Subject: telescopic camera column for our hire fleet

Hello,

We hire out camera equipment for concerts and live television. We need a motor-driven telescopic camera column on a steerable four-wheel dolly, and we want ten a year. Crews push it in lowered, stand it level, and raise it only while it stands still. The camera is often on air while it moves, so the lift must be smooth.

It carries 40 kg of remote head and camera on a Euro mount with an 80 mm boss. The head brings its own cables, which we hang outside. We need at least 3.2 m of lift, reaching 0.9 m/s away from the ends, and no more than 5 mm of loose play at the raised mount.

Lowered, with its wheels straight, it must pass a door 2.35 m high and 1.25 m wide. It should turn on a radius of 1.5 m, measured at the column, and weigh no more than 200 kg. It must stand level where the floor is up to 200 mm out. It must also drop onto our track bogies, which run on 620 mm gauge and take 1-1/8 in spigots.

Supply is 230 V, 1.2 kW at most. If the mains fails, the load must stay up, and one person must then be able to bring it down with no more than 100 N at the hand. It will see dust and drips from above, but no hosing. Our depots must be able to do routine adjustment without taking the column apart.

This is a middle-priced product. Cost matters, but not before safety or a steady picture. A small machine shop will build it. There is no money for moulds or dies, and their deburring drum takes only small pieces.

Regards,
Head of equipment

**Design reasoning**

**Getting 3.2 m of lift through a 2.35 m door**

The door and the lift together set the number of stages. A moving tube needs about 0.42 m beyond its stroke for guides, sheaves and stops, and it starts about 0.45 m above the floor, over the winch. Two moving stages need 1.6 m of stroke each, so the first tube alone ends at 0.45 + 1.6 + 0.42 = 2.47 m. That fails. Three stages of 1.07 m close at about 2.2 m and would pass. I still take four stages of 900 mm. They close at 2,120 mm and could lift 3,600 mm, which leaves travel in hand: the controller uses 820 mm of each, to keep the play at the head small. The price is one more tube, its ropes and its guide play.

The tubes are 6061 aluminium box section with 5 mm walls, from 203 × 229 mm outside down to 63.5 mm square. The five weigh about 47 kg. In steel of the same wall they would weigh about 140 kg and break the 200 kg limit. At ten a year they are sawn from extrusion, milled at the openings, drilled in a jig and hard anodised. There is no money for new dies, so a source with dies for all five sections must be found before release.

**Moving four stages as one**

One rope reeved through all the stages would let them extend in whatever order friction allows, and each change of stage would jerk the picture. I use a cascade instead. The winch lifts stage 1, and each stage's ropes lift the next by the same amount, so the head moves at four times the winch's speed.

The winch pays for that in force. I estimate the moving stages at 15, 11, 8 and 7 kg. The pull is (15 + 2×11 + 3×8 + 4×7 + 4×40) × 9.81 = 2.44 kN.

Two 4 mm ropes share each lift, one in front and one behind, so a main rope carries 1.2 kN. The sheaves lie flat against the tube walls because the gap there is only 14 mm from stage 1 inward; a lifting sheave with its hanger takes 12.7 mm of it. In stage 3 the sheave's rim is already 3 mm from the side wall, so its pitch diameter stays at 60 mm, only 15 rope diameters. That costs rope life.

Gravity alone could leave a stage hanging on friction and then drop it. So one further rope pulls each stage down, kept taut by a spring at about 75 N.

The three inner stages sit off centre to the right. Centred, the gap beside stage 4 would be 7.7 mm, and its stop block is 9.5 mm thick.

**The winch and what holds it**

The drum carries its ropes at a radius of 50.2 mm, so the load asks for 2.44 kN × 0.0502 m = 123 N m. A 3.2 N m servo motor through a 3:1 toothed belt and a 20:1 planetary gearbox gives 3.2 × 60 × 0.9 = 173 N m. The gearbox is rated at 150 N m, so that is the limit, and it equals 3.0 kN of rope pull. At 3,000 rpm the drum takes in 263 mm/s, which is 1.05 m/s at the head.

A motor in line with the gearbox and brake would end 328 mm from the column's middle, beyond the deck's edge at 286 mm. The belt lets the motor lie across the bottom of the drive housing in front of the column. A threaded rod hangs that housing, and its nuts tighten the belt.

The 10 N m spring-applied brake sits on the gearbox input, on the drum's side of the belt. It can therefore still hold the load if the belt breaks. In motion the controller must first notice that drum and motor disagree, and close it; that isn't in the model yet. It holds 10 × 20 = 200 N m against 123, about 1.6 times the load.

With the power off, a hand brace turns a hexagon on the same shaft against the closed brake. With payload that takes (10 − 6.1) N m / 0.1 m = 39 N, and without it about 78 N. The whole way down is 52 turns. When the hand lets go, the column stands still.

The drum runs on the gearbox shaft at one end and in a self-aligning bearing at the other. That bearing slides in a sleeve whose screws pass through wide holes and are tightened last, so the tube's width and squareness put no load on the shaft.

**Keeping the picture steady**

Rollers small enough for these gaps would press on narrow lines of the aluminium, so the guides are acetal. Each foot keeps 1 mm a side for extrusion tolerance and heat, and each mouth frame does so in front and on the left. Adjustable pads span it, set to 0.03 mm; on its other two sides the frame itself guides, with the same play. Each stage then has 0.06 mm of play at its mouth and 0.06 mm at its foot. At the full 900 mm of stroke these would be about 0.32 m apart, and the levers from the four mouths to the mount would add up to 10.3 m. The head would swing 0.12 / 0.32 × 10.3 = 3.9 mm, and the four mouths' own play adds 0.2 mm. From corner to corner, where both directions add up, that makes 5.8 mm, which is too much. So the controller ends each stage's stroke at 820 mm, which gives 0.12 / 0.40 × 9.5 + 0.2 = 3.1 mm, or 4.4 mm from corner to corner. A felt wiper in each mouth keeps dust off the pads.

**A low deck that steers**

A deck on top of the axle beams would lift the whole column by 105 mm. I hang it under them on bolts and posts, with its top at 160 mm. Each axle steers through a tiller that swings 32° each way, track rods and arms splayed outward, so the inner wheel turns further. With the rear axle pinned straight, the turning centre lies about 800 / tan 32° = 1,280 mm beside its middle, which takes the column round on √(1,280² + 400²) = 1,340 mm.

Four M22 screw jacks reach 277 mm below the tyres. Pegs on the beams carry 28.6 mm spigots, 620 mm apart, for the bogies.

**Making ten a year**

Feet, hangers and frames are milled; sheaves, drum and pins are turned. Belt guard, drum hood and cradle are sintered from nylon powder, which needs no mould. The dolly's beams, sockets and drawbar are sawn steel section, welded and powder coated. Deck, base plate, back plate and hatch are too large for the deburring drum, so their outlines get a 0.3 mm chamfer on both sides. Motor, gearbox, brake, drive, bearings, wheels, switches and rope fittings are bought.

**Stops, wiring and water**

The drum's encoder ends each stage's stroke at 820 mm. Two inductive sensors correct its count near the ends. Two final switches open 6 mm above and 10 mm below the full 900 mm stroke, and rubber stops follow at 55 and 24 mm. A safety relay handles the stop button, and roller switches watch both main ropes for slack.

No cable runs up inside the stages; the head's own hang outside, from a snap hook below the mount. The braking resistor has its own aluminium duct with a fan. The cover hangs over a foam gasket, and the housing's rod ends in a blind block, so water can't follow its thread inside.

**Building and servicing it**

Each tube but the innermost gets its sheaves and ropes while it is empty. The next stage slides in from below, then a mouth frame closes the tube above and, on a moving stage, a foot closes it below. The winch is built in under the stages, the column is bolted to the deck, and the housing is hung in front of it.

All eight lifting ropes have their adjusters under feet 1 and 2. A long socket reaches them through the rear hatch with the column 100 mm up.

**Check against the brief**

- Lift of 3.2 m: met, 4 × 820 mm = 3.28 m.
- Door: met with the remote head taken off, 2,120 mm high and 1,105 mm wide over the axle ends. The wider jacks must stow within the door's 1.25 m.
- 40 kg payload: not fully shown, 2.44 kN needed without friction and 3.0 kN rated. Friction and the strength of ropes and tubes must be worked out; an overload test follows.
- 0.9 m/s: met, 1.05 m/s between the slow end zones.
- Smooth lift: open. All stages move at once, but stick-slip in the guides and sway of the raised column are still to be worked out, then judged on camera.
- Play of 5 mm: not shown. With the 820 mm stroke I calculate 3.1 mm front to back or sideways and 4.4 mm from corner to corner. That is to be measured on the raised column, as 0.035 mm at the pads instead of 0.03 mm would already make it 5.1 mm. The tubes' variation is left out, and 10 K of cooling opens each mouth by about 0.02 mm front to back, so the mouth guides must change to make up for both.
- 200 kg: estimated at 180 kg without the wider jacks, to be weighed with them.
- 1.5 m turning radius: about 1.34 m by calculation, to be tested, as the tyres scrub at full lock.
- 200 mm of levelling: met, 277 mm.
- Safety when raised: missed. The jacks stand too close together, and nothing yet stops a lift off the jacks or out of level.
- Euro mount: met, a 79.95 mm boss for the 80 mm asked.
- Track bogies: gauge and spigots met; the tyres' clearance on the track is to be tested.
- 1.2 kW: steady lifting takes 2.44 kN × 0.263 m/s / 0.9 = 0.71 kW at the motor, before electrical losses. At full speed the gearbox's 270 N m peak would take 1.6 kW, so the drive's power must be capped in acceleration, and the draw from the mains tested.
- Load held in a mains failure: met at rest, by the brake. Catching it at full speed is to be tested.
- Lowering by hand under 100 N: 39 to 78 N by calculation, to be tested.
- Drips and dust: to be tested.
- Adjustment without dismantling: met for the lifting ropes, and for the guide pads, which are set through the tube walls. Replacing a rope still means drawing the stages.
- Cost: not costed; that is due before release.

Three weak spots remain. Raised with 40 kg, the centre of mass is an estimated 1.9 m up, and the jacks stand only 374 mm either side of the middle, so it tips at about 11°. It must stand level on its jacks before it is raised. The jacks need a wider stance, to be worked out from the knocks and pulls at the head, and the lift must stay locked until all four stand and the column is level. That costs weight and floor space. A power cut at full speed puts an estimated 270 N m into the gearbox. That equals its normal peak, though it is rated for 450 N m in an emergency stop. And the small sheaves make regular rope inspection part of the hire routine. The lengths that bend over the upper sheaves stay hidden in the tubes, so the ropes must also be renewed after a number of lifts found in a bending test, with the stages drawn each time.

The model that follows has neither the wider jacks nor the lock on the lift. These two, the ropes' life and the open points above hold up its release.

design.py (build123d, millimetres) builds the pieces and their assembly, and ends with product, the parts list, where each made piece names the folder of its shop programs. Part 1 of 5:

FILE: design.py
"""Telescopic camera column with four roped stages, on a four-wheel steerable dolly."""

from collections import defaultdict, namedtuple
from contextlib import contextmanager
from math import acos, asin, atan2, cos, degrees, hypot, pi, radians, sin, sqrt, tan

from build123d import *


# ---- Dolly. An axle's sizes count from the middle of its beam, with -y pointing away from the column.
WHEELBASE = 800
TYRE_D, TYRE_W, CROWN_R, TREAD_DEPTH = 260, 80, 48, 3  # 3.00-4
TREAD_PITCHES, TREAD_ROW = 36, 12.5  # diamonds round the tyre; degrees from row to row across it
RIM_D, RIM_LIP_D, RIM_W, HUB_D, HUB_W = 104, 125, 62, 48, 75
AXLE_Z, WHEEL_OUT = TYRE_D / 2, 83
DECK_W, DECK_L, DECK_T, DECK_Z = 572, 860, 12.7, 160
DECK_BOLT_X, TIE_PEG_X, TIE_PEG_Y, TIE_PEG_L = 241, 158, 415, 52
BEAM_H, BEAM_D, BEAM_WALL, BEAM_Z = 69.85, 38.1, 3, 182
POST_RELIEF = 0.4  # between a deck post's tip and the beam's top wall
KINGPIN_X, BOSS_D, BOSS_H = 410, 50.8, 90
BOSS_FLAT = round(sqrt(BOSS_D**2 - BEAM_D**2) / 2, 1)
BEAM_L = 2 * (KINGPIN_X - BOSS_FLAT)
BUSH_BORE, BUSH_D, BUSH_FLANGE_D, BUSH_FLANGE, BUSH_L = 20, 24, 28, 2, 25  # ISO 2795
KINGPIN_D, KINGPIN_TAIL, KINGPIN_SQUARE, STUB_SPIGOT_D = 28.575, 15, 16, 18
KINGPIN_FLATS = KINGPIN_SQUARE - 0.08  # a slip fit in the arm's broached square
COLLAR_D, COLLAR_H, CAP_D, CAP_H = 44.45, 8, 31.75, 6
COLLAR_Z = BEAM_Z + BOSS_H + BUSH_FLANGE
ARM_L, ARM_T, ARM_SPLAY, ARM_Z = 105, 12.7, 15, COLLAR_Z + COLLAR_H + 0.2
BALL_D, BALL_W, ROD_END_L, TRACK_ROD_D, TRACK_ROD_L = 15.9, 12, 36, 9.525, 393  # ISO 12240-4 K, M8
PIVOT_Y, PIVOT_D, LUG_T, LUG_W, PIVOT_CAP_H = -40, 12, 6.35, 50.8, 20
TILLER_Z, TILLER_T, TILLER_L, TILLER_PLAY, SPACER_H = 222, 25.4, 210, 0.5, 15
LOCK_R, LOCK_D, LOCK_L, PARK_AT, DRAWBAR_R = 50, 10, 72, (24, -72), 150
STEER_LOCK, STEERED, DRAWBAR_SWING = 32, -14, 116
DOWEL_R, DOWEL_D, DOWEL_L, DOWEL_SLOT = 30, 10, 40, 11  # the steering's stop
DRAWBAR_W, DRAWBAR_H, DRAWBAR_WALL, DRAWBAR_TAIL, CHEEK_L = 25.4, 31.75, 3, 19, 143
DRAWBAR_L, HANDLE_L, HANDLE_D, HANDLE_IN = 1000, 300, 22.225, 24
DRAWBAR_X, BRIDGE_AT, BRIDGE_L = 26.4, 75, 45
HINGE_BORE, HINGE_BUSH_D, HINGE_BUSH_L, HINGE_PLAY, CROSS_HOLE_D = 16.5, 22.225, 30.5, 0.5, 22.5
SOCKET_X, SOCKET_L, SOCKET_H, SOCKET_D, PACKER_T = 269.5, 115, 44.45, 25.4, 6.35
SOCKET_Y, SOCKET_Z = -(BEAM_D + SOCKET_D) / 2 - PACKER_T, BEAM_Z + SOCKET_H / 2
JACK_X, JACK_Y, JACK_D, JACK_PITCH, JACK_L = 374, -49, 22, 2.5, 510
JACK_TIP_D, JACK_TIP_L, JACK_HEAD_AF, JACK_HEAD_H, JACK_NECK_D = 10, 14, 28.575, 10, 16
JACK_ARM_H, JACK_ARM_D, JACK_ARM_L, JACK_BOSS_D = 37.5, 18.5, 152, 41.275
JACK_RIM_D, JACK_RIM_BORE, JACK_RIM_H = 46, 34, 6
JACK_ARM_Z = BEAM_Z + BEAM_WALL + JACK_ARM_H / 2
JACK_CLEAR = {("front", -1): 35, ("front", 1): 40, ("rear", -1): 65, ("rear", 1): 163}  # tips above the floor
TRACK_X, TRACK_Z, PEG_D, PEG_L, PEG_SHANK_D, SPIGOT_AT = 310, 232, 34.925, 125, 25, 103  # for bogies on 620 mm track
SPIGOT_D, SPIGOT_L, RAIL_SOCKET_X, RAIL_SOCKET_Z, RAIL_SOCKET_W, RAIL_SOCKET_L = 28.575, 34, 357, 207, 38.1, 45

# ---- Column. Lists run from the fixed tube (0) to the top stage (4).
TUBE_W = [203.2, 152.4, 120.65, 88.9, 63.5]
TUBE_D = [228.6, 177.8, 139.7, 101.6, 63.5]  # depths
TUBE_L = [1513, 1317, 1316, 1324, 1340]
TUBE_X = [0, 0, 4.5, 10, 13]
WALL, CORNER = 5, 5
STROKE, OVERRUN, UNDERRUN = 900, 55, 24  # each stage's full stroke, and the room from its ends to the rubber stops
LIFT_END = 820  # the controller ends each stage's stroke here, to keep the play at the head small
BASE_W, BASE_D, BASE_T, BASE_BOLT = 270, 234, 12.7, (65, 85)
BAR_W, BAR_L, BAR_PITCH, NUT_BAR_T = 25.4, 190, 40, 12.7
BULKHEAD_Z, BULKHEAD_T = 360, 12.7
CLEAT_X, CLEAT_SCREW_Z, CLEAT_W, CLEAT_T, CLEAT_H, CLEAT_PITCH = 63, 325, 25.4, 12.7, 32, 15
BUFFER_D, BUFFER_H, FOOT_BUFFER_H, BUFFER_AT = 40, 50, 30, (13, 10)  # on the bulkhead, and on the feet
FOOT_FLANGE, FOOT_SPIGOT, FOOT_GAP = 18, 16, FOOT_BUFFER_H + UNDERRUN
FOOT_SCREW_X = {1: (-48, 48), 2: (-4, 29), 3: (-22, 22), 4: (-4, 14)}
FOOT_PADS = {1: ((-67, 67), (-67, 67), 75), 2: ((-44, 44), (-44, 44), 52),  # along the front, the rear and the sides of the tube outside
             3: ((-6, 30), (-30, 30), 26), 4: ((-14, 14), (-14, 14), 22)}
FOOT_PAD_M, FOOT_PAD_PITCH, FOOT_PAD_L, FOOT_PAD_KEY, KEY_HOLE_D, SET_AT = 12, 1.25, 10, 4, 5.5, 800  # the pads are set at this lift
FOOT_Z = [BULKHEAD_Z + BUFFER_H + UNDERRUN + (k - 1) * (FOOT_GAP + FOOT_FLANGE + FOOT_SPIGOT) for k in range(5)]
BASE_Z = DECK_Z + BASE_T
TUBE_Z = [BASE_Z] + [z + FOOT_FLANGE for z in FOOT_Z[1:]]
TOP_Z = [z + length for z, length in zip(TUBE_Z, TUBE_L)]
GAP = [(outer - inner) / 2 - WALL for outer, inner in zip(TUBE_D, TUBE_D[1:])]  # in front of and behind each stage
MOUTH_RIM, MOUTH_DEPTH, WIPER, WIPER_GRIP = 6, 26, 3, 0.1
GUIDE_ROOM = 1  # a side, for the tubes' tolerance and for heat; the pads span it
MOUTH_SCREWS = [[(-31, 12), (31, 12)]] + 3 * [[(0, 7), (0, 20)]]  # across, below the tube's top
PAD_X, PAD_DOWN, PAD_D = [63, 42, 31, 21], 17, 12
PAD_L, PAD_PLAY, PAD_INSET, SET_SCREWS = 9.7, 0.03, 11, (6, 10, 12, 16)
SCREW_ROOM_R = 10  # the corners of foot 1 pass the tips of the screws that hold band and housing
ACCESS_W, ACCESS_R, ACCESS_OVER_FOOT, WINCH_ACCESS, ROPE_ACCESS = [100, 70, 44, 60], 10, 24, (205, 335), (368, 682)  # in the rear walls
HATCH_W, HATCH_H, HATCH_T, HATCH_Z = 134, 507, 1.52, 443.5
HATCH_SCREWS = [(x, z) for x in (-59, 59) for z in (-240, -80, 80, 240)]
ANCHOR_X, ANCHOR_DOWN = [-20.5, -29, -41], 51
ANCHOR_REACH, ANCHOR_TAIL, ANCHOR_OFF_WALL, ANCHOR_BACK = 10, 10, [13.4, 7, 7], 5.7
SHEAVE_X, SHEAVE_DOWN = [51, 29, 13, 3.5], [198, 87.5, 87.5, 87.5]
HANGER_SCREWS = [[(0, 52), (0, 73), (0, 94)]] + 3 * [[(-7.75, 47.5), (7.75, 47.5), (0, 0)]]  # from the sheave's axle
HANGER_W, HANGER_TAIL, ROPE_OFF_WALL = [64, 30, 30, 30], [40, 22, 22, 22], [11, 7, 7, 7]
BEARING = {608: (8, 12.5, 22, 7), 6004: (20, 27, 42, 12), 6005: (25, 32, 47, 12),  # bore, inner ring, outside, width
           2204: (20, 28, 47, 18), 16005: (25, 33, 47, 8)}
Sheave = namedtuple("Sheave", "r outside rope bearing width flare")  # flare: degrees, of each flank of the groove
MAIN, UPPER, RETURN = Sheave(36, 80, 4, 6005, 12, 20), Sheave(30, 66, 4, 16005, 8, 0), Sheave(23, 50, 3, 608, 7, 0)
SHEAVES = [MAIN, UPPER, UPPER, UPPER]
SHEAVE_LIP, SHEAVE_PLAY, SHEAVE_PRESS, GROOVE_PLAY, KEEPER_GAP = 0.8, 0.4, 0.015, 0.1, 0.8  # the seats are N7
SHEAVE_BORE, CLIP_D, CLIP_T, STUB_TIP = 25, 24.3, 0.55, 1.7  # for a light spiral circlip, which carries no load
RETURN_DOWN, RETURN_SKEW, RETURN_SCREWS, RETURN_BLOCK, POCKET_W, POCKET_H = 8, 30, (-12, 12), (40, 37, 14), 10, 19.5
RETURN_CHEEK = -RETURN.width / 2 - SHEAVE_LIP - SHEAVE_PLAY
BRACKET_POCKET = (45, 26)  # in the foot below, which takes the bracket when the stages land
STUD_THREAD, SPRING_THREAD, STUD_OUT, STUD_SHANK, STUD_D = 22, 35, 10, 30, 7.5
STUD_SHOULDER = STUD_THREAD - STUD_OUT  # above a foot's underside
STUD_FLATS, TAKE_UP, ADJUSTER_SLOT, ADJUSTER_OFF_WALL = 6, 10, (8.6, 6.2, 2.4), 9  # the slot holds an adjuster's flats; a 10 mm socket passes the wall
ADJUSTER_NECK = FOOT_FLANGE + TAKE_UP - STUD_SHOULDER
ROPE_HOLE, ROPE_WALK_X, ROPE_NOTCH = 7.8, 18, (20, 14)  # the hole passes a rope with its stud on; the main ropes walk in notches
SPRING_WIRE, SPRING_D, SPRING_COILS, SPRING_FREE, SPRING_L, SPRING_SEAT, SPRING_BORE = 1.5, 11, 12, 47.5, 32, 6, 12.5  # 75 N on each pull-down rope
SPRING_TRAVEL = [-6, 14]
STOP_W, STOP_H, STOP_T, STOP_PAD, STOP_SCREWS = 38.1, 25.4, 9.525, 10, (-12, 0, 12)
STOP_SIDES = {1: (-1, 1), 2: (-1,), 3: (-1,), 4: (-1,)}  # stage 1 has the winch's whole pull behind it
PLUG_D, PLUG_RIM, PLUG_DEPTH, PLUG_SCREW_X, PLUG_SCREW_DOWN = 95, 13, 30, 13, 18
EURO_D, EURO_H, EURO_FOOT_D, EURO_FOOT_H = 80, 44, 86, 7  # Euro mount, 80 mm boss
EURO_WAIST_D, EURO_WAIST, EURO_RAMP = 78, (18, 46), 3
EURO_WAIST_SECTION = [(EURO_D / 2, EURO_WAIST[1]), (EURO_WAIST_D / 2, EURO_WAIST[1] - EURO_RAMP), (EURO_WAIST_D / 2, EURO_WAIST[0] + EURO_RAMP), (EURO_D / 2, EURO_WAIST[0])]
EURO_BORE, EURO_FLOOR, EURO_PILOT_D, EURO_SCREW_R, EURO_HOLE_R = 44, 14, 14, 15, 31
EYE_BEARING, EYE_ANGLE, EYE_BORE, EYE_WIRE, EYE_OUT, HOOK_L, HOOK_W, HOOK_WIRE = -80, 8, 9, 3.5, 11, 50, 27, 4.5
BAND_L, BAND_H, BAND_SHELF, BAND_T, BAND_Z = 208, 63.5, 50.8, 6.35, 1367
CORNER_SCREW_X = 93
BAND_BOLTS = [(s * CORNER_SCREW_X, z) for s in (-1, 1) for z in (1346, 1316)]
BAND_SCREWS, BAND_SUNK = [(x, 1331) for x in (-73, 0, 73)], 1
ROD_X, ROD_OUT, ROD_TOP, ROD_L, SLEEVE_D, SLEEVE_H = -57, 30, 1503, 355, 19.05, 35
UPPER_LIMIT_Z = 1228
LOWER_LIMIT_Z, VANE_W, VANE_L, VANE_T, VANE_FOOT, VANE_OFF_WALL, VANE_SCREWS = 385, 24, 125, 1.52, 18, 2, [(10.5, -6), (10.5, 6)]
CAM_T, CAM_BACK, CAM_FLAT, CAM_OFF_WALL, RAMP_H, RAMP_ANGLE = 12.7, 60, 70, 2, 8, 30  # on stage 1; it works the two final limit switches
CAM_Y, RAMP_L = TUBE_D[0] / 2 - WALL - CAM_OFF_WALL, RAMP_H / tan(radians(RAMP_ANGLE))
CAM_SCREWS, CAM_SUNK, PLUNGER_NOTCH_W = [(74, 30), (74, 75)], 1.5, 24  # to the rear, above foot 1; the notch lets that foot pass the plungers
ROLLER_D, ROLLER_W, PLUNGER_D, PLUNGER_OPENS, PLUNGER_PRESSED, PLUNGER_TRAVEL = 8, 3.6, 9, 2, 4.5, 6
FINAL_X, FINAL_BELOW, FINAL_ABOVE = (TUBE_W[1] + CAM_T) / 2, 10, 6  # the switches open this far beyond the stroke
# A switch opens when the cam's flat is still this far from its roller.
FINAL_LEAD = (ROLLER_D / 2 - (ROLLER_D / 2 + PLUNGER_OPENS - PLUNGER_PRESSED) * cos(radians(RAMP_ANGLE))) / sin(radians(RAMP_ANGLE))
FINAL_Z = {"lower": round(TUBE_Z[1] + RAMP_L - FINAL_BELOW - FINAL_LEAD, 1), "upper": round(TUBE_Z[1] + RAMP_L + CAM_FLAT + STROKE + FINAL_ABOVE + FINAL_LEAD, 1)}
FINAL_NOSE, FINAL_BARREL, FINAL_CASE_D, FINAL_CASE_L, FINAL_NUT = 0.3 - WALL, 18, 18, 26, (17, 4)  # from the wall's outer face
LIMIT_PLATE, LIMIT_SCREWS, LIMIT_SHIFT, LIMIT_SLOT_W, WALL_SLOT_W = (25.4, 86, 6.35), (-28, 28), 6, 6.5, 13  # a switch shifts this far up and down
BRACE_X, BRACE_Z, BRACE_OFF_WALL, BRACE_CLIPS = -50, 1120, 22, (-8, -315)  # the winding brace hangs on the rear wall
BRACE_D, BRACE_THROW, BRACE_RUNS, BRACE_SOCKET = 12.7, 100, (150, 120, 70), (39, 45, 20)  # shank, crank and tail; across, long and deep
BRACE_CLIP_W, BRACE_CLIP_L, BRACE_CLIP_T, BRACE_CLIP_BASE = 12, 16, 0.8, 1.5

# ---- Winch, across the foot of the fixed tube
DRUM_D, DRUM_X0, DRUM_X1, DRUM_Z, DRUM_ROPE_R = 100, -50, 44, 290, 50.2
GROOVE_PITCH, GROOVE_DEPTH, GROOVE_FLOOR, GROOVE_X = 5, 1.8, 2.3, -14.3  # the groove is at the rear at GROOVE_X
DRUM_Y = -(TUBE_D[0] / 2 - WALL - ROPE_OFF_WALL[0]) + DRUM_ROPE_R
ROPE_WINDS = {"front": (2700, 3600), "rear": (15, 915), "return": (-360, -2160)}  # degrees along the groove: off, end
NIPPLE_D, NIPPLE_H, NIPPLE_SHANK_D, NIPPLE_SHANK, NIPPLE_DIVE, NIPPLE_SCREW = 9, 12, 6, 14, 50, 12  # dive: degrees, from the groove into the drum
LANDING_W, LANDING_L, LANDING_AT = 9.525, 15, 30  # the flat on which a slanting hole starts, and how far before its set screw
DRUM_BORE, DRUM_KEY, KEY_PLAY, STUB_D, STUB_IN = 25, (8, 15.8), 0.3, 34, 25
KEEPER_R, KEEPER_WALL, HOOD_W, HOOD_SUNK, CRADLE_ANGLE, CRADLE_FOOT = 53, 4, 48, 0.5, 50, (40, 6, 12)
HOOD_SCREWS, CRADLE_SCREWS = (DRUM_X0 + 12, DRUM_X1 - 12), (DRUM_X0 - CRADLE_FOOT[2] / 2, DRUM_X1 + CRADLE_FOOT[2] / 2)
CARRIER_D, CARRIER_END, CARRIER_SCREW_R, CARRIER_HOLE_D = 63.5, -53, 25, 9  # the wide holes let it find the gearbox's axis
DRUM_BEARING, BEARING_FLOAT, DRUM_SCREW_X, DRUM_SCREW_SUNK, OUTPUT_L = 2204, 3, 3.2, 18, 50  # the set screw stands between two turns that no rope uses
JOURNAL_END = CARRIER_END - BEARING[DRUM_BEARING][3]
ENCODER_D, ENCODER_L, ENCODER_GAP, ENCODER_SOCKET, ENCODER_SLOT_W = 36, 20, 1.5, (10, 35), 12  # its socket: across, and out from the axis
ENCODER_X = JOURNAL_END - ENCODER_GAP - ENCODER_L / 2
GEARBOX_D, GEARBOX_FLANGE_D, GEARBOX_FLANGE, GEARBOX_SCREW_R, GEARBOX_END, GEAR_RATIO = 90, 114, 10, 51, 124, 20
SPOT_FACE_D, SPOT_FACE = GEARBOX_FLANGE_D + 1, 0.5
NUT_PLATE, NUT_PLATE_SCREWS = (100, 112, 9.53), [(24, 50), (-24, -50)]
BRAKE_D, BRAKE_L, BRAKE_SCREW_R = 90, 19, 38
WINDING_IN, WINDING_OUT, WINDING_RECESS_D = 9, 7, 19  # the hexagon under the guard: within the large pulley, and proud of it
BELT_PITCH, BELT_L, BELT_W, BELT_T, BELT_X, PULLEY_W, TEETH = 5, 800, 15, 1.8, 155.5, 21, (24, 72)  # HTD 5M
PULLEY_END, INPUT_KEY = BELT_X + PULLEY_W / 2, (14.02, 5, 9.3)  # the bore that fits the gearbox's input shaft: DIN 6885
PULLEY_OD = [n * BELT_PITCH / pi - 1.14 for n in TEETH]
BELT_CENTRES, BELT_LEAN = 277.4, 33
MOTOR_Y, MOTOR_Z = DRUM_Y - BELT_CENTRES * sin(radians(BELT_LEAN)), DRUM_Z + BELT_CENTRES * cos(radians(BELT_LEAN))
MOTOR_X, MOTOR_W, MOTOR_L, MOTOR_PILOT_D, MOTOR_SCREW_R, MOTOR_SHAFT_D = 130, 80, 150, 70, 45, 19
MOUNT_T, MOUNT_H, MOUNT_SCREWS, SHAFT_WASHER_T = 12.7, 96, (-30, -3, 24), 4
DEFLECTOR_Z, DEFLECTOR_HUB, DEFLECTOR_BUSH_D, DEFLECTOR_PIN = 214, (36, 25), 22, (16, 70)
DEFLECTOR_PIN_D = DEFLECTOR_PIN[0] - 0.03  # f7, a running fit in the bush, which is H7 once it is pressed in
STAND_X, STAND_T, STAND_W, STAND_TOP, STAND_SCREWS = (-44, 2), 12.7, 50.8, 18, (-17, 17)  # the deflector slides between these faces
V3, V3_HOLES, V3_ROD, V3_ROLLER, V3_REACH = (27.8, 15.9, 10.3), (22.2, 10.3), 9.5, (4.8, 24), 32  # V3 microswitch, 1.5 past its operating point
CABLE_PORT, CABLE_PORT_D, BUSHING_BORE = (12, 324), 16, 10
GUARD_R, GUARD_TOP_R, GUARD_TAPER, GUARD_WALL, GUARD_KNEE_X, GUARD_X = 79, 42, 14, 3, 133, 177
GUARD_BACK_T, GUARD_EAR, GUARD_DROP, GUARD_EARS = 1.52, 6, 4, [(40, 290), (-94, 216), (-53, 431)]

# ---- Drive housing. Its own frame: x across, y up from its underside, z forward from the fixed tube's face.
HOUSING_W, HOUSING_H, HOUSING_D, HOUSING_Z = 382, 762, 195.6, 416
PLATE_T, COVER_T, COVER_GAP, COVER_RELIEF, ROD_SLOT = 4.76, 1.52, 0.3, 1, 12
EAR = [(108, HOUSING_H), (108, 793), (147, 826), (154.5, 826), (154.5, HOUSING_H)]
GRIP_D, GRIP_WALL, GRIP_R, GRIP_H, GRIP_ROOT, GRIP_OUT, GRIP_Y = 14.287, 1.5, 28.6, 176, 159.5, 205, (244, 727)
POST_W, POST_L, GRIP_BACK = 15.875, 54, 46  # room for the fingers behind the housing
SLOTS = [(s * CORNER_SCREW_X, y) for s in (-1, 1) for y in (168, 690)]
BELT_NOTCH, BELT_NOTCH_H, BELT_NOTCH_D, NOTCH_R = (106, 172), 54, 63, 6
TAB_W, TAB_T, TAB_L, TAB_Y, TAB_HOLE, TAB_CLEARANCE = 25.4, 5, 30, (110, 400, 725), 17, 6
GASKET_T, GASKET_GAP, GASKET_W, GASKET_LOBE, GASKET_HOLE_D = 3, 2, 8, (28, 42), 9.5
RAIL_L, RAIL_W, RAIL_T, RAIL_TOP = 376, 44.45, 6.35, HOUSING_H - COVER_T - GASKET_GAP
COVER_PEGS, PEG_HOLE_D = [(-150, 30), (150, 30)], 5.5  # across, forward
ROD_BLOCK_W, ROD_BLOCK_D, ROD_BLOCK_H, ROD_THREAD = 25.4, 38.1, 38.1, 24
VENTS, VENT_L, VENT_W = [(x, 120) for x in range(-150, 61, 14)], 90, 5  # in the underside
TRAY_W, TRAY_H, TRAY_T, TRAY_LIP, TRAY_Y, TRAY_SPACER = 206, 450, 2.28, 16, 440, 13.6
TRAY_SCREWS = [(x, y) for x in (-83, 83) for y in (226, 654)]
TRAY_Z = PLATE_T + TRAY_SPACER + TRAY_T
Unit = namedtuple("Unit", "x y z w h d")
UNITS = {"Servo drive": Unit(54, 425, TRAY_Z, 70, 160, 150), "Power supply": Unit(-64, 450, TRAY_Z, 52, 100, 90),
         "Mains filter": Unit(-64, 300, TRAY_Z, 50, 64, 56), "Safety relay": Unit(78, 590, TRAY_Z, 36, 80, 110)}
UNIT_LUG, UNIT_PLUG = 9, 8
UNIT_PLUGS = {  # across, at which end, out from its base
    "Servo drive": {"mains": (-26, -1, 44), "resistor": (30, -1, 18), "motor": (14, -1, 69), "encoder": (27, -1, 110), "torque off": (30, 1, 60), "command": (-24, 1, 110),
                    "speed": (12, 1, 90)},
    "Power supply": {"mains": (-16, -1, 44), "24 V": (-16, 1, 60)},
    "Mains filter": {"in": (-16, -1, 44), "supply": (-16, 1, 44), "drive": (16, 1, 44)},
    "Safety relay": {"torque off": (12, -1, 60), "button": (12, 1, 50), "board": (12, 1, 80), "upper final": (-12, 1, 24), "lower final": (-12, 1, 40),
                     "reset": (-12, 1, 100), "speed": (-12, -1, 90)}}
BOARD_AT, BOARD_W, BOARD_H, BOARD_T, BOARD_HOLES, STANDOFF_L = (-18, 592), 150, 90, 1.6, ((69, 39), (25, 25)), 10
BOARD_PLUGS = {"fan": (-54, 36, 2), "upper limit": (-35, 36, 3), "stop": (-8, 36, 6), "hand control": (22, 36, 4), "drive": (48, 36, 7),  # x, y, poles
               "supply": (-54, -36, 2), "brake": (-35, -36, 2), "encoder": (-11, -36, 4), "lower limit": (16, -36, 3), "slack": (44, -36, 2), "heat": (58, -36, 2)}
POLE_PITCH, TERMINAL_H = 3.81, 20
FAN_AT, FAN_W, FAN_T, FAN_PITCH, FAN_BORE = (145, 575), 70, 25, 61.5, 66
GRILLE, GRILLE_W, GRILLE_PITCH = (34, 56, 64, 64, 56, 34), 6, 11
DUCT_W, DUCT_WALL, DUCT_Y, DUCT_Z = 76.2, 3.175, (200, 625), PLATE_T + FAN_T  # round the braking resistor; it stands on the fan and on two spacers
DUCT_FEET, DUCT_CAP = [(FAN_AT[0] + s * 22, 222) for s in (-1, 1)], (3, 12)
RESISTOR_Y, RESISTOR, RESISTOR_LUG, RESISTOR_LEADS = 390, (60, 335, 30), 5, {"drive": (-20, 20), "thermostat": (-20, 7)}  # leads: across, out from its base
RESISTOR_Z = DUCT_Z + DUCT_W - DUCT_WALL - FAN_T  # its base faces forward, on two more of those spacers
RESISTOR_SCREWS = [(FAN_AT[0], RESISTOR_Y + s * (RESISTOR[1] / 2 + UNIT_LUG)) for s in (-1, 1)]
GLANDS = {"upper limit": (-122, 700), "lower limit": (-122, 40), "upper final": (122, 690), "lower final": (122, 665)}
LANE_X, LANE_PITCH, LANE_Z, CLAMP_Y = -24, 4.5, TRAY_Z + 3.3, (235, 378)  # the leads that lie on the tray
EARTHS, TRAY_EARTH, COVER_EARTH = {"mains": (-122, 130), "cover": (-150, 95), "tray": (55, 172)}, (55, 240), (-170, 60)
EARTH_STUD_L, PEG_STUD_L, EARTH_STACK = 16, 10, {"Toothed washer M5": 0.6, "Earth lug": 1, "Spring washer M5": 1.2}  # from the bare sheet up to the nut
INLET_AT, SWITCH_AT, OVERRIDE_AT, RESET_AT, REMOTE_AT, STOP_AT = [(-146, y) for y in (200, 280, 378, 430, 490, 575)]
BUTTON_HOLE_D, CONTACTS_L = 22.4, 44  # for 22 mm panel switches
PANEL_HOLE_D, PANEL_SCREW, SWITCH_CUT, SWITCH_SCREW = 24, (9.5, 12), (24, 34), 24  # D-series cut-out

UP, DOWN, LEFT, RIGHT, FRONT, BACK = (Vector(v) for v in [(0, 0, 1), (0, 0, -1), (-1, 0, 0), (1, 0, 0), (0, -1, 0), (0, 1, 0)])
PITCH = {3: 0.5, 4: 0.7, 5: 0.8, 6: 1, 8: 1.25, 10: 1.5, 12: 1.75, 16: 2}
CLEARANCE = {3: 3.4, 4: 4.5, 5: 5.5, 6: 6.6, 8: 9, 10: 11, 12: 13}
EDGE_BREAK = 0.3  # on cut edges that a hand meets, where a piece is too large to tumble


# ---- Features that many pieces share

Drilling = namedtuple("Drilling", "at along d depth blind tap pitch thread sink counterbore ream")
drilled, turned = [], []  # the hole table and the half sections of the pieces built so far


def drill(points, along, d, depth, blind=False, tap=0, pitch=0, thread=0, sink=0, counterbore=None, ream=False):
    """Holes that start at points and run along a direction; a blind one ends in the drill's point."""
    side = [(d / 2, depth), (0, depth + d / 2 / tan(radians(59)) * blind)]
    if tap:
        side = [(tap / 2, 0), (tap / 2, thread)] + ([(d / 2, thread)] + side if blind else [(0, thread)])
    elif sink:
        side = [(sink / 2, 0), (d / 2, (sink - d) / 2)] + side
    elif counterbore:
        side = [(counterbore[0] / 2, 0), (counterbore[0] / 2, counterbore[1]), (d / 2, counterbore[1])] + side
    else:
        side = [(d / 2, 0)] + side
    cutter = Solid.revolve(Face(Wire.make_polygon([(r, 0, z) for r, z in [(0, 0)] + side])), 360, Axis.Z)
    add([facing(p, along) * cutter for p in points], mode=Mode.SUBTRACT)
    drilled.extend(Drilling(Vector(p), Vector(along), d, depth, blind, tap, pitch, thread, sink, counterbore, ream) for p in points)


def tap(points, along, m, depth, blind=False, pitch=None):
    pitch = pitch or PITCH[m]
    drill(points, along, round(m - pitch + 0.01, 1), depth + 3 * pitch * blind, blind, m, pitch, depth)


def countersink(points, along, m, depth, sunk=0):
    """For an ISO 10642 head, flush or sunk below the face."""
    drill(points, along, CLEARANCE[m], depth, sink=round(2.24 * m + 2 * sunk, 2))


def facing(point, direction, across=None):
    """A place at point with its z along direction."""
    return Plane(origin=point, x_dir=across, z_dir=direction).location


def polar(radius, angle):
    return radius * cos(radians(angle)), radius * sin(radians(angle))


def circle_of(radius, count, start=45):
    return [polar(radius, start + 360 * i / count) for i in range(count)]


def revolved(points):
    """Revolves a half section of (radius, z) points about z."""
    with BuildSketch(Plane.XZ) as half:
        Polygon(*points, align=None)
    revolve(half.sketch, Axis.Z)
    turned.append(points)


def stepped(outside, inside=(), edge=0.5):
    """A turned body from steps of (diameter, from z, to z), with a lead-in chamfer on each outer corner."""
    inside = inside or [(0, outside[0][1], outside[-1][2])]
    ring = [(d / 2, z) for d, *ends in outside for z in ends] + [(d / 2, z) for d, *ends in inside[::-1] for z in ends[::-1]]
    ring, points = [Vector(p) for p in ring], []
    for a, b, c in zip(ring[-1:] + ring, ring, ring[1:] + ring[:1]):
        size = min(edge, (b - a).length / 2.5, (c - b).length / 2.5)
        corner = b.X > 0 and (b - a).cross(c - b).Z > 0 and size >= 0.2
        points += [b + (a - b).normalized() * size, b + (c - b).normalized() * size] if corner else [b]
    revolved([(p.X, p.Y) for p in points])


def slab(w, d, z0, z1, radius=0, at=(0, 0), mode=Mode.ADD):
    """A rectangle, with round corners if need be, from z0 to z1."""
    with BuildSketch(Plane.XY.offset(z0)) as outline:
        with Locations(at):
            RectangleRounded(w, d, radius) if radius else Rectangle(w, d)
    extrude(outline.sketch, z1 - z0, mode=mode)


def disc(d, z0, z1, at=(0, 0), mode=Mode.ADD):
    with Locations((*at, (z0 + z1) / 2)):
        Cylinder(d / 2, z1 - z0, mode=mode)


def hexagon(af, z0, z1, mode=Mode.ADD):
    with BuildSketch(Plane.XY.offset(z0)) as outline:
        RegularPolygon(af / 2, 6, major_radius=False)
    extrude(outline.sketch, z1 - z0, mode=mode)


def box_section(w, d, wall, radius, z0, z1):
    slab(w, d, z0, z1, radius)
    slab(w - 2 * wall, d - 2 * wall, z0, z1, mode=Mode.SUBTRACT)


def wrapped(a, ra, b, rb):
    """The outline that wraps two circles."""
    a, b = Vector(a), Vector(b)
    way, turn = degrees(atan2((b - a).Y, (b - a).X)), degrees(acos((ra - rb) / (b - a).length))
    p, q = ([c + Vector(polar(r, way + s * turn)) for s in (1, -1)] for c, r in ((a, ra), (b, rb)))
    return Face(Wire([Edge.make_three_point_arc(p[0], a - Vector(polar(ra, way)), p[1]), Edge.make_line(p[1], q[1]),
                      Edge.make_three_point_arc(q[1], b + Vector(polar(rb, way)), q[0]), Edge.make_line(q[0], p[0])]))


def channel(plane, width, height, t, length):
    """A folded U on plane, its back at y = 0 and its legs toward +y, bent at a radius of one thickness."""
    with BuildSketch(plane) as section:
        Rectangle(width, height, align=(Align.CENTER, Align.MIN))
        fillet(section.vertices().group_by(Axis.Y)[0], 2 * t)
        with Locations((0, t)):
            RectangleRounded(width - 2 * t, 2 * height, t, align=(Align.CENTER, Align.MIN), mode=Mode.SUBTRACT)
    extrude(section.sketch, length / 2, both=True)


def level_edges(part, z):
    return part.edges().filter_by_position(Axis.Z, z - 1e-3, z + 1e-3)


def break_edges(part):
    """Round the outline of a plate, on both sides."""
    faces = part.faces().sort_by(Axis.Z)
    chamfer(faces[0].outer_wire().edges() + faces[-1].outer_wire().edges(), EDGE_BREAK)


# ---- Where the ropes run: (x, y) of each upright leg. Side 1 is the front wall, -1 the rear one.

def rope_y(k):
    return TUBE_D[k] / 2 - WALL - ROPE_OFF_WALL[k]


def leg(k, side, lifting):
    """Of the rope over the sheave in tube k: the leg that lifts the next stage, or the one that is pulled."""
    outer = lifting == (k == 0)
    return TUBE_X[k] + side * (SHEAVE_X[k] + SHEAVES[k].r * (1 if outer else -1)), -side * rope_y(k)


def lifting_end(k, side):
    """Where that rope ends in the next foot."""
    x, y = leg(k, side, True)
    return x, y + side * max(0, ADJUSTER_OFF_WALL - ROPE_OFF_WALL[k]) * (k < 2)


def adjusters(k):
    """Each of the eight lifting ropes has one adjuster, under foot 1 or 2: the foot's own ropes, and those that lift the stage after next."""
    return [p for side in (1, -1) for p in (lifting_end(k - 1, side), leg(k + 1, side, False))] if k < 3 else []


def return_place(k):
    """The middle of the return sheave under foot k, with z along its axle and x toward its rising leg."""
    along = Vector(polar(1, 90 - RETURN_SKEW))
    anchored = Vector(TUBE_X[k - 1] + ANCHOR_X[k - 1] + ANCHOR_REACH, WALL + ANCHOR_OFF_WALL[k - 1] - TUBE_D[k - 1] / 2, FOOT_Z[k] - RETURN_DOWN)
    return facing(anchored + along * RETURN.r, along.cross(UP), along)


def return_leg(k, rising):
    """Of the rope under foot k. The one that rises to stage 1 comes off the drum."""
    if k == 0:
        return tuple(groove_point(ROPE_WINDS["return"][0]))[:2]
    return tuple((return_place(k) * Pos(RETURN.r if rising else -RETURN.r, 0, 0)).position)[:2]


def in_stage(k, points, z):
    return [(x - TUBE_X[k], y, z) for x, y in points]


def side_gap(k):
    """Between tube k and the next, on the left."""
    return (TUBE_W[k] - TUBE_W[k + 1]) / 2 - WALL + TUBE_X[k + 1] - TUBE_X[k]


def pads(k):
    """Where the adjusting pads of mouth k lie: points on the tube's outside, below its top; the way in; the gap that they span."""
    return [([Vector(s * PAD_X[k], -TUBE_D[k] / 2, -PAD_DOWN) for s in (-1, 1)], BACK, GAP[k]),
            ([Vector(-TUBE_W[k] / 2, s * (TUBE_D[k + 1] / 2 - PAD_INSET), -PAD_DOWN) for s in (-1, 1)], RIGHT, side_gap(k))]


def mouth_screws(k):
    """Points on the outside of tube k, below its top, and the way in. Frame 1 stops the winch, and is screwed to the side walls too."""
    rows = [([Vector(x, -s * TUBE_D[k] / 2, -down) for x, down in MOUTH_SCREWS[k]], BACK * s) for s in (1, -1)]
    return rows + [([Vector(s * TUBE_W[k] / 2, y, -down) for y, down in MOUTH_SCREWS[k]], LEFT * s) for s in (1, -1) if k == 0]


def foot_pads(k):
    """Where the pads of foot k bear on the tube outside, from its middle, and the way into the flange: rear, left, front, right."""
    (w, d), (front, rear, side) = inside_of(k - 1, 0), FOOT_PADS[k]
    return [row for s, across in ((1, rear), (-1, front)) for row in (([Vector(x, s * d / 2, FOOT_FLANGE / 2) for x in across], FRONT * s),
                                                                     ([Vector(-s * w / 2, y, FOOT_FLANGE / 2) for y in (-side, side)], RIGHT * s))]


def stop_z(k):
    """The middle of the stop block on stage k, whose pad meets the mouth frame above at the end of the overrun."""
    return TOP_Z[k - 1] - MOUTH_DEPTH - STROKE - OVERRUN - STOP_PAD - STOP_H / 2


def groove_point(angle, radius=DRUM_ROPE_R):
    y, z = polar(radius, angle)
    return Vector(GROOVE_X + GROOVE_PITCH * angle / 360, DRUM_Y + y, DRUM_Z + z)


def nipple_seat(rope):
    """In the winch's frame: the middle of the slanting hole in which a rope ends, with z along that hole and x toward its set screw."""
    off, end = ROPE_WINDS[rope]
    way = 1 if end > off else -1
    out, along = (Vector(polar(1, end + way * (NIPPLE_DIVE + more))) for more in (0, 90))
    return facing(out * DRUM_ROPE_R * cos(radians(NIPPLE_DIVE)) + UP * groove_point(end).X, along, out)


def slack_place(side):
    """A slack-rope switch under the bulkhead, with x toward its roller and y toward the main rope of that side."""
    y = rope_y(0) - (MAIN.rope + V3_ROLLER[0]) / 2 - V3_ROD
    return facing((side * (ROPE_WALK_X - V3_REACH), -side * y, BULKHEAD_Z - BULKHEAD_T), DOWN, RIGHT * side)


WINCH = facing((0, DRUM_Y, DRUM_Z), RIGHT, BACK)  # z along the drum, x to the rear, y up
MOTOR = facing((0, MOTOR_Y, MOTOR_Z), RIGHT, BACK)
HOUSING = facing((0, -TUBE_D[0] / 2, HOUSING_Z), FRONT, RIGHT)
MOTOR_IN_WINCH = (MOTOR_Y - DRUM_Y, MOTOR_Z - DRUM_Z)
MOUNT_REACH = -MOTOR_Y - TUBE_D[0] / 2 - PLATE_T
SIDE_X = TUBE_W[0] / 2
DEFLECTOR_AT = Vector(groove_point(ROPE_WINDS["rear"][0]).X, rope_y(0) - MAIN.r, DEFLECTOR_Z)
DEFLECTOR = facing(DEFLECTOR_AT, LEFT, FRONT)
STANDS = [(x + s * STAND_T / 2, DEFLECTOR_AT.Y) for s, x in zip((-1, 1), STAND_X)]
V3_SCREWS = [(s * V3_HOLES[0] / 2, s * V3_HOLES[1] / 2) for s in (-1, 1)]
NIPPLE_RUN = DRUM_ROPE_R * sin(radians(NIPPLE_DIVE))  # from the groove to the set screw
VANE_X = WALL + VANE_OFF_WALL - SIDE_X
BAR_TOP_SCREWS = [BAR_PITCH * i for i in range(-2, 3)]
BAR_SIDE_SCREWS = [BAR_PITCH * (i + 0.5) for i in range(-2, 2)]
CLEAT_Y = TUBE_D[0] / 2 - WALL - CLEAT_T / 2
GEARBOX_SEAT = SIDE_X - SPOT_FACE


def in_winch(points):
    return [(y - DRUM_Y, z - DRUM_Z) for y, z in points]


# ---- Dolly

def make_deck():
    with BuildPart() as deck:
        slab(DECK_W, DECK_L, 0, DECK_T, 6)
        break_edges(deck)
        corners = [(i, j) for i in (-1, 1) for j in (-1, 1)]
        drill([(i * DECK_BOLT_X, j * WHEELBASE / 2, DECK_T) for i, j in corners], DOWN, CLEARANCE[12], DECK_T)
        drill([(i * BASE_BOLT[0], j * BASE_BOLT[1], DECK_T) for i, j in corners], DOWN, CLEARANCE[10], DECK_T)
        tap([(i * TIE_PEG_X, j * TIE_PEG_Y, DECK_T) for i, j in corners], DOWN, 10, DECK_T)
    return deck.part


def make_tie_peg():
    with BuildPart() as peg:
        stepped([(19.05, -TIE_PEG_L, 5 - TIE_PEG_L), (14, 5 - TIE_PEG_L, 0), (7.6, 0, 2.5), (10, 2.5, 13.5)], edge=0.8)
        drill([(0, 7, 12 - TIE_PEG_L)], FRONT, 5, 14)  # for a tommy bar
    return peg.part


def make_deck_post():
    """The beam seats on its shoulder alone; its tip stands just under the top wall, and keeps an overtightened bolt from crushing the beam."""
    with BuildPart() as post:
        top = BEAM_H - BEAM_WALL - POST_RELIEF
        stepped([(31.75, DECK_Z - BEAM_Z, 0), (19, 0, top)], [(CLEARANCE[12], DECK_Z - BEAM_Z, top)])
    return post.part


def make_beam():
    """Its length lies along z, its top toward +y."""
    with BuildPart() as beam:
        box_section(BEAM_D, BEAM_H, BEAM_WALL, BEAM_WALL, -BEAM_L / 2, BEAM_L / 2)
        drill([(0, BEAM_H / 2, s * DECK_BOLT_X) for s in (-1, 1)], FRONT, CLEARANCE[12], BEAM_WALL)
        drill([(0, -BEAM_H / 2, s * DECK_BOLT_X) for s in (-1, 1)], BACK, 19.5, BEAM_WALL)
        drill([(0, BEAM_H / 2, s * TRACK_X) for s in (-1, 1)], FRONT, CLEARANCE[8], BEAM_WALL)
        drill([(BEAM_D / 2, TRACK_Z - BEAM_Z - BEAM_H / 2, s * TRACK_X) for s in (-1, 1)], LEFT, PEG_SHANK_D, BEAM_D)
    return beam.part


def make_kingpin_boss():
    with BuildPart() as boss:
        stepped([(BOSS_D, 0, BOSS_H)], [(BUSH_D - 0.5, 0, BOSS_H)], 0.8)
        drill([(0, 0, BOSS_H)], DOWN, BUSH_D, BOSS_H, ream=True)
        slab(20, BOSS_D, 0, BOSS_H, at=(-BOSS_FLAT - 10, 0), mode=Mode.SUBTRACT)
    return boss.part


def make_pivot_lug():
    """Its origin is the tiller's pivot; the ends of the slot stop the tiller's dowel at full lock."""
    with BuildPart() as lug:
        root, swing = -PIVOT_Y - BEAM_D / 2, STEER_LOCK - degrees((DOWEL_SLOT - DOWEL_D) / 2 / DOWEL_R)
        with BuildSketch():
            add(wrapped((0, -DOWEL_R), LUG_W / 2, (0, -LOCK_R), 13))
            with Locations((0, (root - DOWEL_R) / 2)):
                Rectangle(LUG_W, root + DOWEL_R)
            SlotArc(Edge.make_three_point_arc(*[polar(DOWEL_R, a - 90) for a in (-swing, 0, swing)]), DOWEL_SLOT, mode=Mode.SUBTRACT)
        extrude(amount=LUG_T)
        drill([(0, 0, LUG_T)], DOWN, PIVOT_D + 0.2, LUG_T)
        drill([(0, -LOCK_R, LUG_T)], DOWN, LOCK_D + 0.4, LUG_T)
    return lug.part


def make_jack_socket():
    with BuildPart() as socket:
        box_section(SOCKET_D, SOCKET_H, BEAM_WALL, BEAM_WALL, -SOCKET_L / 2, SOCKET_L / 2)
        drill([(0, -SOCKET_H / 2, 0)], BACK, CLEARANCE[8], BEAM_WALL)
    return socket.part


def make_socket_packer():
    """Sets the jack socket off the beam, so that its arm draws out past the kingpin."""
    with BuildPart() as packer:
        slab(PACKER_T, 31.75, -SOCKET_L / 2, SOCKET_L / 2)
    return packer.part


def make_rail_socket():
    with BuildPart() as socket:
        box_section(RAIL_SOCKET_W, RAIL_SOCKET_W, BEAM_WALL, BEAM_WALL, 0, RAIL_SOCKET_L)
    return socket.part


def make_track_peg():
    with BuildPart() as peg:
        stepped([(PEG_SHANK_D - 0.2, -BEAM_D, 0), (PEG_D, 0, PEG_L)], edge=1)
        tap([(0, PEG_SHANK_D / 2, -BEAM_D / 2)], FRONT, 8, PEG_SHANK_D)
        tap([(0, PEG_D / 2, SPIGOT_AT)], FRONT, 12, PEG_D)
    return peg.part


def make_track_spigot():
    """Takes a track bogie."""
    with BuildPart() as spigot:
        stepped([(SPIGOT_D, -SPIGOT_L, 0), (9.2, 0, 4), (12, 4, 24)], edge=1)
        drill([(SPIGOT_D / 2, 0, 12 - SPIGOT_L)], LEFT, 6, SPIGOT_D)  # for a tommy bar
    return spigot.part


def make_jack_arm():
    """Its origin is on the jack's axis; turned over, it serves the other side."""
    with BuildPart() as arm:
        middle = SOCKET_Y - JACK_Y
        with BuildSketch() as outline:
            Circle(JACK_BOSS_D / 2)
            with Locations((-JACK_ARM_L / 2, middle)):
                Rectangle(JACK_ARM_L, JACK_ARM_D)
            fillet(outline.vertices().filter_by_position(Axis.X, -JACK_BOSS_D, -5).sort_by(Axis.Y)[0], 8)
            fillet(outline.vertices().group_by(Axis.X)[0], 2)
        extrude(amount=JACK_ARM_H / 2, both=True)
        tap([(0, 0, JACK_ARM_H / 2)], DOWN, JACK_D, JACK_ARM_H, pitch=JACK_PITCH)
        tap([(SOCKET_X - JACK_X, middle, JACK_ARM_H / 2)], DOWN, 8, JACK_ARM_H)
    return arm.part


def make_jack_rim():
    """Stands on the jack's boss, and holds the grease for its thread."""
    with BuildPart() as rim:
        stepped([(JACK_RIM_D, 0, JACK_RIM_H)], [(JACK_RIM_BORE, 0, JACK_RIM_H)], 1)
    return rim.part


def make_jack_screw():
    with BuildPart() as screw:
        cone, neck, shoulder = JACK_TIP_L + (JACK_D - JACK_TIP_D) / 2, JACK_NECK_D / 2 - 0.03, JACK_L - JACK_HEAD_H
        revolved([(0, 0), (JACK_TIP_D / 2 - 1, 0), (JACK_TIP_D / 2, 1), (JACK_TIP_D / 2, JACK_TIP_L), (JACK_D / 2, cone),
                  (JACK_D / 2, shoulder), (neck, shoulder), (neck, JACK_L - 1), (neck - 1, JACK_L), (0, JACK_L)])
    return screw.part


def make_jack_head():
    with BuildPart() as head:
        hexagon(JACK_HEAD_AF, 0, JACK_HEAD_H)
        drill([(0, 0, JACK_HEAD_H)], DOWN, JACK_NECK_D, JACK_HEAD_H)
    return head.part


def make_kingpin():
    """Its origin is where the stub axle crosses it."""
    with BuildPart() as pin:
        shoulder, seat = BEAM_Z - BUSH_FLANGE - AXLE_Z, ARM_Z - AXLE_Z
        top = seat + ARM_T - 0.5
        stepped([(KINGPIN_D, -KINGPIN_TAIL, shoulder), (BUSH_BORE - 0.05, shoulder, top)], edge=0.8)
        with BuildSketch(Plane.XY.offset(seat)):
            Circle(BUSH_BORE)
            Rectangle(KINGPIN_FLATS, KINGPIN_FLATS, mode=Mode.SUBTRACT)  # the steering arm turns the pin by this square
        extrude(amount=ARM_T, mode=Mode.SUBTRACT)
        drill([(KINGPIN_D / 2, 0, 0)], LEFT, STUB_SPIGOT_D, KINGPIN_D)
        tap([(0, 0, top)], DOWN, 8, 18, blind=True)
    return pin.part


def make_stub_axle():
    """z counts from the kingpin's axis."""
    with BuildPart() as axle:
        inner, outer = WHEEL_OUT - HUB_W / 2, WHEEL_OUT + HUB_W / 2 - 1
        stepped([(STUB_SPIGOT_D - 0.1, -10, KINGPIN_D / 2), (25.4, KINGPIN_D / 2, inner), (19.98, inner, outer), (12.8, outer, outer + 4), (16, outer + 4, outer + 23)], edge=0.8)
    return axle.part


def make_wheel_spacer():
    with BuildPart() as spacer:
        stepped([(25.4, 0, HUB_W - 24)], [(20.5, 0, HUB_W - 24)])  # between two 6004 bearings
    return spacer.part


def make_thrust_collar():
    with BuildPart() as collar:
        stepped([(COLLAR_D, 0, COLLAR_H)], [(BUSH_BORE + 0.1, 0, COLLAR_H)], 0.8)
    return collar.part


def make_kingpin_cap():
    with BuildPart() as cap:
        stepped([(CAP_D, 0, CAP_H)], edge=1)
        countersink([(0, 0, CAP_H)], DOWN, 8, CAP_H)
    return cap.part

def make_steering_arm():
    """Points forward and outward from the kingpin; turned over, it serves the other side."""
    with BuildPart() as arm:
        with BuildSketch() as outline:
            Circle(19)
            with Locations(Rot(0, 0, ARM_SPLAY - 90) * Pos(ARM_L / 2, 0)):
                SlotCenterToCenter(ARM_L, 19)
            fillet(outline.vertices().filter_by(lambda v: abs(Vector(v).length - 19) < 0.01 and v.Y < -5), 20)
        extrude(amount=ARM_T / 2, both=True)
        drill([(0, 0, ARM_T / 2)], DOWN, KINGPIN_SQUARE - 0.5, ARM_T)
        slab(KINGPIN_SQUARE, KINGPIN_SQUARE, -ARM_T / 2, ARM_T / 2, mode=Mode.SUBTRACT)
        drill([(*polar(ARM_L, ARM_SPLAY - 90), ARM_T / 2)], DOWN, 8.1, ARM_T)
    return arm.part


def make_tiller():
    """Its origin is its pivot; the ear holds the lock pin while the axle steers."""
    with BuildPart() as tiller:
        with BuildSketch() as outline:
            Circle(TILLER_T / 2)
            with Locations((0, -TILLER_L / 2)):
                Rectangle(TILLER_T, TILLER_L)
            with Locations((PARK_AT[0] / 2, PARK_AT[1])):
                SlotCenterToCenter(PARK_AT[0], 20)
            fillet(outline.vertices().filter_by(lambda v: abs(v.X - TILLER_T / 2) < 0.01 and abs(v.Y - PARK_AT[1]) < 11), 8)
            fillet(outline.vertices().group_by(Axis.Y)[0], 3)
        extrude(amount=TILLER_T / 2, both=True)
        drill([(0, 0, TILLER_T / 2)], DOWN, PIVOT_D + 4, TILLER_T, ream=True)
        drill([(0, -DOWEL_R, TILLER_T / 2)], DOWN, DOWEL_D - 0.03, TILLER_T, ream=True)
        drill([(0, -LOCK_R, TILLER_T / 2), (*PARK_AT, TILLER_T / 2)], DOWN, LOCK_D + 0.4, TILLER_T)
        drill([(0, -ARM_L, TILLER_T / 2)], DOWN, 8.1, TILLER_T)
        drill([(TILLER_T / 2, -DRAWBAR_R, 0)], LEFT, HINGE_BORE, TILLER_T)
    return tiller.part


def make_pivot_pin():
    with BuildPart() as pin:
        grip = 2 * LUG_T + TILLER_T + 2 * TILLER_PLAY + PIVOT_CAP_H - 3
        stepped([(19.05, -5, 0), (PIVOT_D - 0.05, 0, grip), (6, grip, grip + 2.5), (8, grip + 2.5, grip + 15)], edge=0.8)
    return pin.part


def make_pivot_cap():
    with BuildPart() as cap:
        stepped([(CAP_D, 0, PIVOT_CAP_H)], [(PIVOT_D + 0.2, 0, PIVOT_CAP_H)], 1)
    return cap.part


def make_lock_pin():
    with BuildPart() as pin:
        stepped([(LOCK_D, -LOCK_L, 0), (19.05, 0, 12)], edge=1)
    return pin.part


def make_ball_spacer():
    with BuildPart() as spacer:
        stepped([(14.287, 0, SPACER_H)], [(8.2, 0, SPACER_H)])
    return spacer.part


def make_track_rod():
    with BuildPart() as rod:
        end, thread = TRACK_ROD_L / 2, 24
        stepped([(8, -end, thread - end), (6, thread - end, thread + 3 - end), (TRACK_ROD_D, thread + 3 - end, end - thread - 3),
                 (6, end - thread - 3, end - thread), (8, end - thread, end)], edge=0.7)
    return rod.part


def make_drawbar():
    """Along z from its hinge bolt."""
    with BuildPart() as bar:
        box_section(DRAWBAR_W, DRAWBAR_H, DRAWBAR_WALL, DRAWBAR_WALL, -DRAWBAR_TAIL, DRAWBAR_L)
        chamfer(level_edges(bar, -DRAWBAR_TAIL) + level_edges(bar, DRAWBAR_L), EDGE_BREAK)
        drill([(DRAWBAR_W / 2, 0, z) for z in (0, DRAWBAR_L - HANDLE_IN)], LEFT, CROSS_HOLE_D, DRAWBAR_W)
    return bar.part


def make_drawbar_cheek():
    with BuildPart() as cheek:
        box_section(DRAWBAR_W, DRAWBAR_H, DRAWBAR_WALL, DRAWBAR_WALL, -DRAWBAR_TAIL, CHEEK_L - DRAWBAR_TAIL)
        drill([(DRAWBAR_W / 2, 0, 0)], LEFT, CROSS_HOLE_D, DRAWBAR_W)
    return cheek.part


def make_hinge_bush():
    """Welded through drawbar and cheek, so that the bolt doesn't crush them."""
    with BuildPart() as bush:
        stepped([(HINGE_BUSH_D, 0, HINGE_BUSH_L)], [(HINGE_BORE, 0, HINGE_BUSH_L)], 0.4)
    return bush.part


def make_drawbar_bridge():
    """A piece of flat bar between drawbar and cheek, sawn along z."""
    with BuildPart() as bridge:
        slab(44.45, 19.05, DRAWBAR_W / 2 - DRAWBAR_X, DRAWBAR_X - DRAWBAR_W / 2)
    return bridge.part


def make_drawbar_handle():
    with BuildPart() as handle:
        disc(HANDLE_D, -HANDLE_L / 2, HANDLE_L / 2)
        disc(HANDLE_D - 2 * DRAWBAR_WALL, -HANDLE_L / 2, HANDLE_L / 2, mode=Mode.SUBTRACT)
    return handle.part


# ---- Column

def tube(k):
    """Tube k with the holes that all tubes share; z counts from its lower end."""
    top, face = TUBE_L[k], TUBE_D[k] / 2
    box_section(TUBE_W[k], TUBE_D[k], WALL, CORNER, 0, top)
    for side in (1, -1):
        y, inward = -side * face, BACK * side
        if k < 4:
            screws = [(SHEAVE_X[k] + x, SHEAVE_DOWN[k] - up) for x, up in HANGER_SCREWS[k]]
        else:
            screws = [(s * PLUG_SCREW_X, PLUG_SCREW_DOWN) for s in (-1, 1)]
        countersink([(side * x, y, top - down) for x, down in screws], inward, 5, WALL)
        if k:
            countersink([(x, y, FOOT_SPIGOT / 2) for x in FOOT_SCREW_X[k]], inward, 5, WALL)
    if k < 4:
        for points, inward in mouth_screws(k):
            countersink([p + UP * top for p in points], inward, 5, WALL)
        for points, inward, _ in pads(k):
            tap([p + UP * top for p in points], inward, 5, WALL)
        for points, inward in foot_pads(k + 1)[:2]:  # for the key that sets the next stage's rear and left pads
            drill([p - inward * WALL + UP * (FOOT_Z[k + 1] + SET_AT - TUBE_Z[k]) for p in points], inward, KEY_HOLE_D, WALL)
        with BuildSketch(Plane.XZ.offset(-face)) as openings:  # to reach the winch and the ropes' ends with the column closed
            for low, high in [(TUBE_Z[k] + ACCESS_OVER_FOOT, ROPE_ACCESS[1])] if k else [WINCH_ACCESS, ROPE_ACCESS]:
                with Locations((0, (low + high) / 2 - TUBE_Z[k])):
                    RectangleRounded(ACCESS_W[k], high - low, ACCESS_R)
        extrude(openings.sketch, WALL, mode=Mode.SUBTRACT)
    if k < 3:
        countersink([(ANCHOR_X[k], -face, top - ANCHOR_DOWN)], BACK, 6, WALL)
    for side in STOP_SIDES.get(k, ()):
        tap([(side * TUBE_W[k] / 2, y, stop_z(k) - TUBE_Z[k]) for y in STOP_SCREWS], LEFT * side, 4, WALL)
    if k == 1:
        tap([(TUBE_W[k] / 2, *p) for p in CAM_SCREWS], LEFT, 5, WALL)


def spot_face():
    """The gearbox's seat on the fixed tube."""
    with BuildSketch(Plane.YZ.offset(SIDE_X)) as seat:
        with Locations((DRUM_Y, DRUM_Z - BASE_Z)):
            Circle(SPOT_FACE_D / 2)
    return seat.sketch.face()


def make_fixed_tube():
    with BuildPart() as fixed:
        tube(0)
        face, axis = TUBE_D[0] / 2, DRUM_Z - BASE_Z
        tap([(x, -face, z - BASE_Z) for x, z in BAND_BOLTS] + [(x, -face, HOUSING_Z + y - BASE_Z) for x, y in SLOTS], BACK, 5, WALL)
        tap([(x, -face, z - BASE_Z) for x, z in BAND_SCREWS], BACK, 4, WALL)
        tap([(x, face, HATCH_Z + z - BASE_Z) for x, z in HATCH_SCREWS], FRONT, 4, WALL)
        tap([(BRACE_X, face, BRACE_Z + z - BASE_Z) for z in BRACE_CLIPS], FRONT, 4, WALL)
        tap([(FINAL_X, face, z + up - BASE_Z) for z in FINAL_Z.values() for up in LIMIT_SCREWS], FRONT, 5, WALL)
        with BuildSketch(Plane.XZ.offset(-face)) as slots:  # for the final limit switches
            with Locations(*[(FINAL_X, z - BASE_Z) for z in FINAL_Z.values()]):
                SlotCenterToCenter(2 * LIMIT_SHIFT, WALL_SLOT_W, rotation=90)
        extrude(slots.sketch, WALL, mode=Mode.SUBTRACT)
        for side in (1, -1):
            countersink([(s * CLEAT_X, -side * face, CLEAT_SCREW_Z - BASE_Z) for s in (-1, 1)], BACK * side, 6, WALL)
            drill([(side * SIDE_X, y, BAR_W / 2) for y in BAR_SIDE_SCREWS], LEFT * side, CLEARANCE[8], WALL)
        extrude(spot_face(), SPOT_FACE, dir=LEFT, mode=Mode.SUBTRACT)
        with Locations(facing((SIDE_X, DRUM_Y, axis), RIGHT)):
            Cylinder(GEARBOX_D / 2 + 0.05, 2 * WALL, mode=Mode.SUBTRACT)
        drill([(SIDE_X, DRUM_Y + y, axis + z) for y, z in circle_of(GEARBOX_SCREW_R, 4)], LEFT, CLEARANCE[6], WALL)
        countersink([(SIDE_X, DRUM_Y + y, axis + z) for y, z in NUT_PLATE_SCREWS], LEFT, 4, WALL, SPOT_FACE)
        tap([(SIDE_X, y, z - BASE_Z) for y, z in GUARD_EARS], LEFT, 4, WALL)
        drill([(SIDE_X, CABLE_PORT[0], CABLE_PORT[1] - BASE_Z)], LEFT, CABLE_PORT_D, WALL)
        drill([(-SIDE_X, DRUM_Y + y, axis + z) for y, z in circle_of(CARRIER_SCREW_R, 4)], RIGHT, CARRIER_HOLE_D, WALL)
        tap([(-SIDE_X, 0, z - BASE_Z) for z in (UPPER_LIMIT_Z, LOWER_LIMIT_Z)], RIGHT, 18, WALL, pitch=1)
    return fixed.part


def make_hatch():
    with BuildPart() as hatch:
        slab(HATCH_W, HATCH_H, 0, HATCH_T, 6)
        break_edges(hatch)
        drill([(*p, HATCH_T) for p in HATCH_SCREWS], DOWN, CLEARANCE[4], HATCH_T)
    return hatch.part


def stage_tube(k):
    with BuildPart() as stage:
        tube(k)
    return stage.part


def inside_of(k, play):
    return TUBE_W[k] - 2 * (WALL + play), TUBE_D[k] - 2 * (WALL + play)


def window(k, play):
    """Width, depth and corner radius of an opening round tube k."""
    return TUBE_W[k] + 2 * play, TUBE_D[k] + 2 * play, CORNER + play
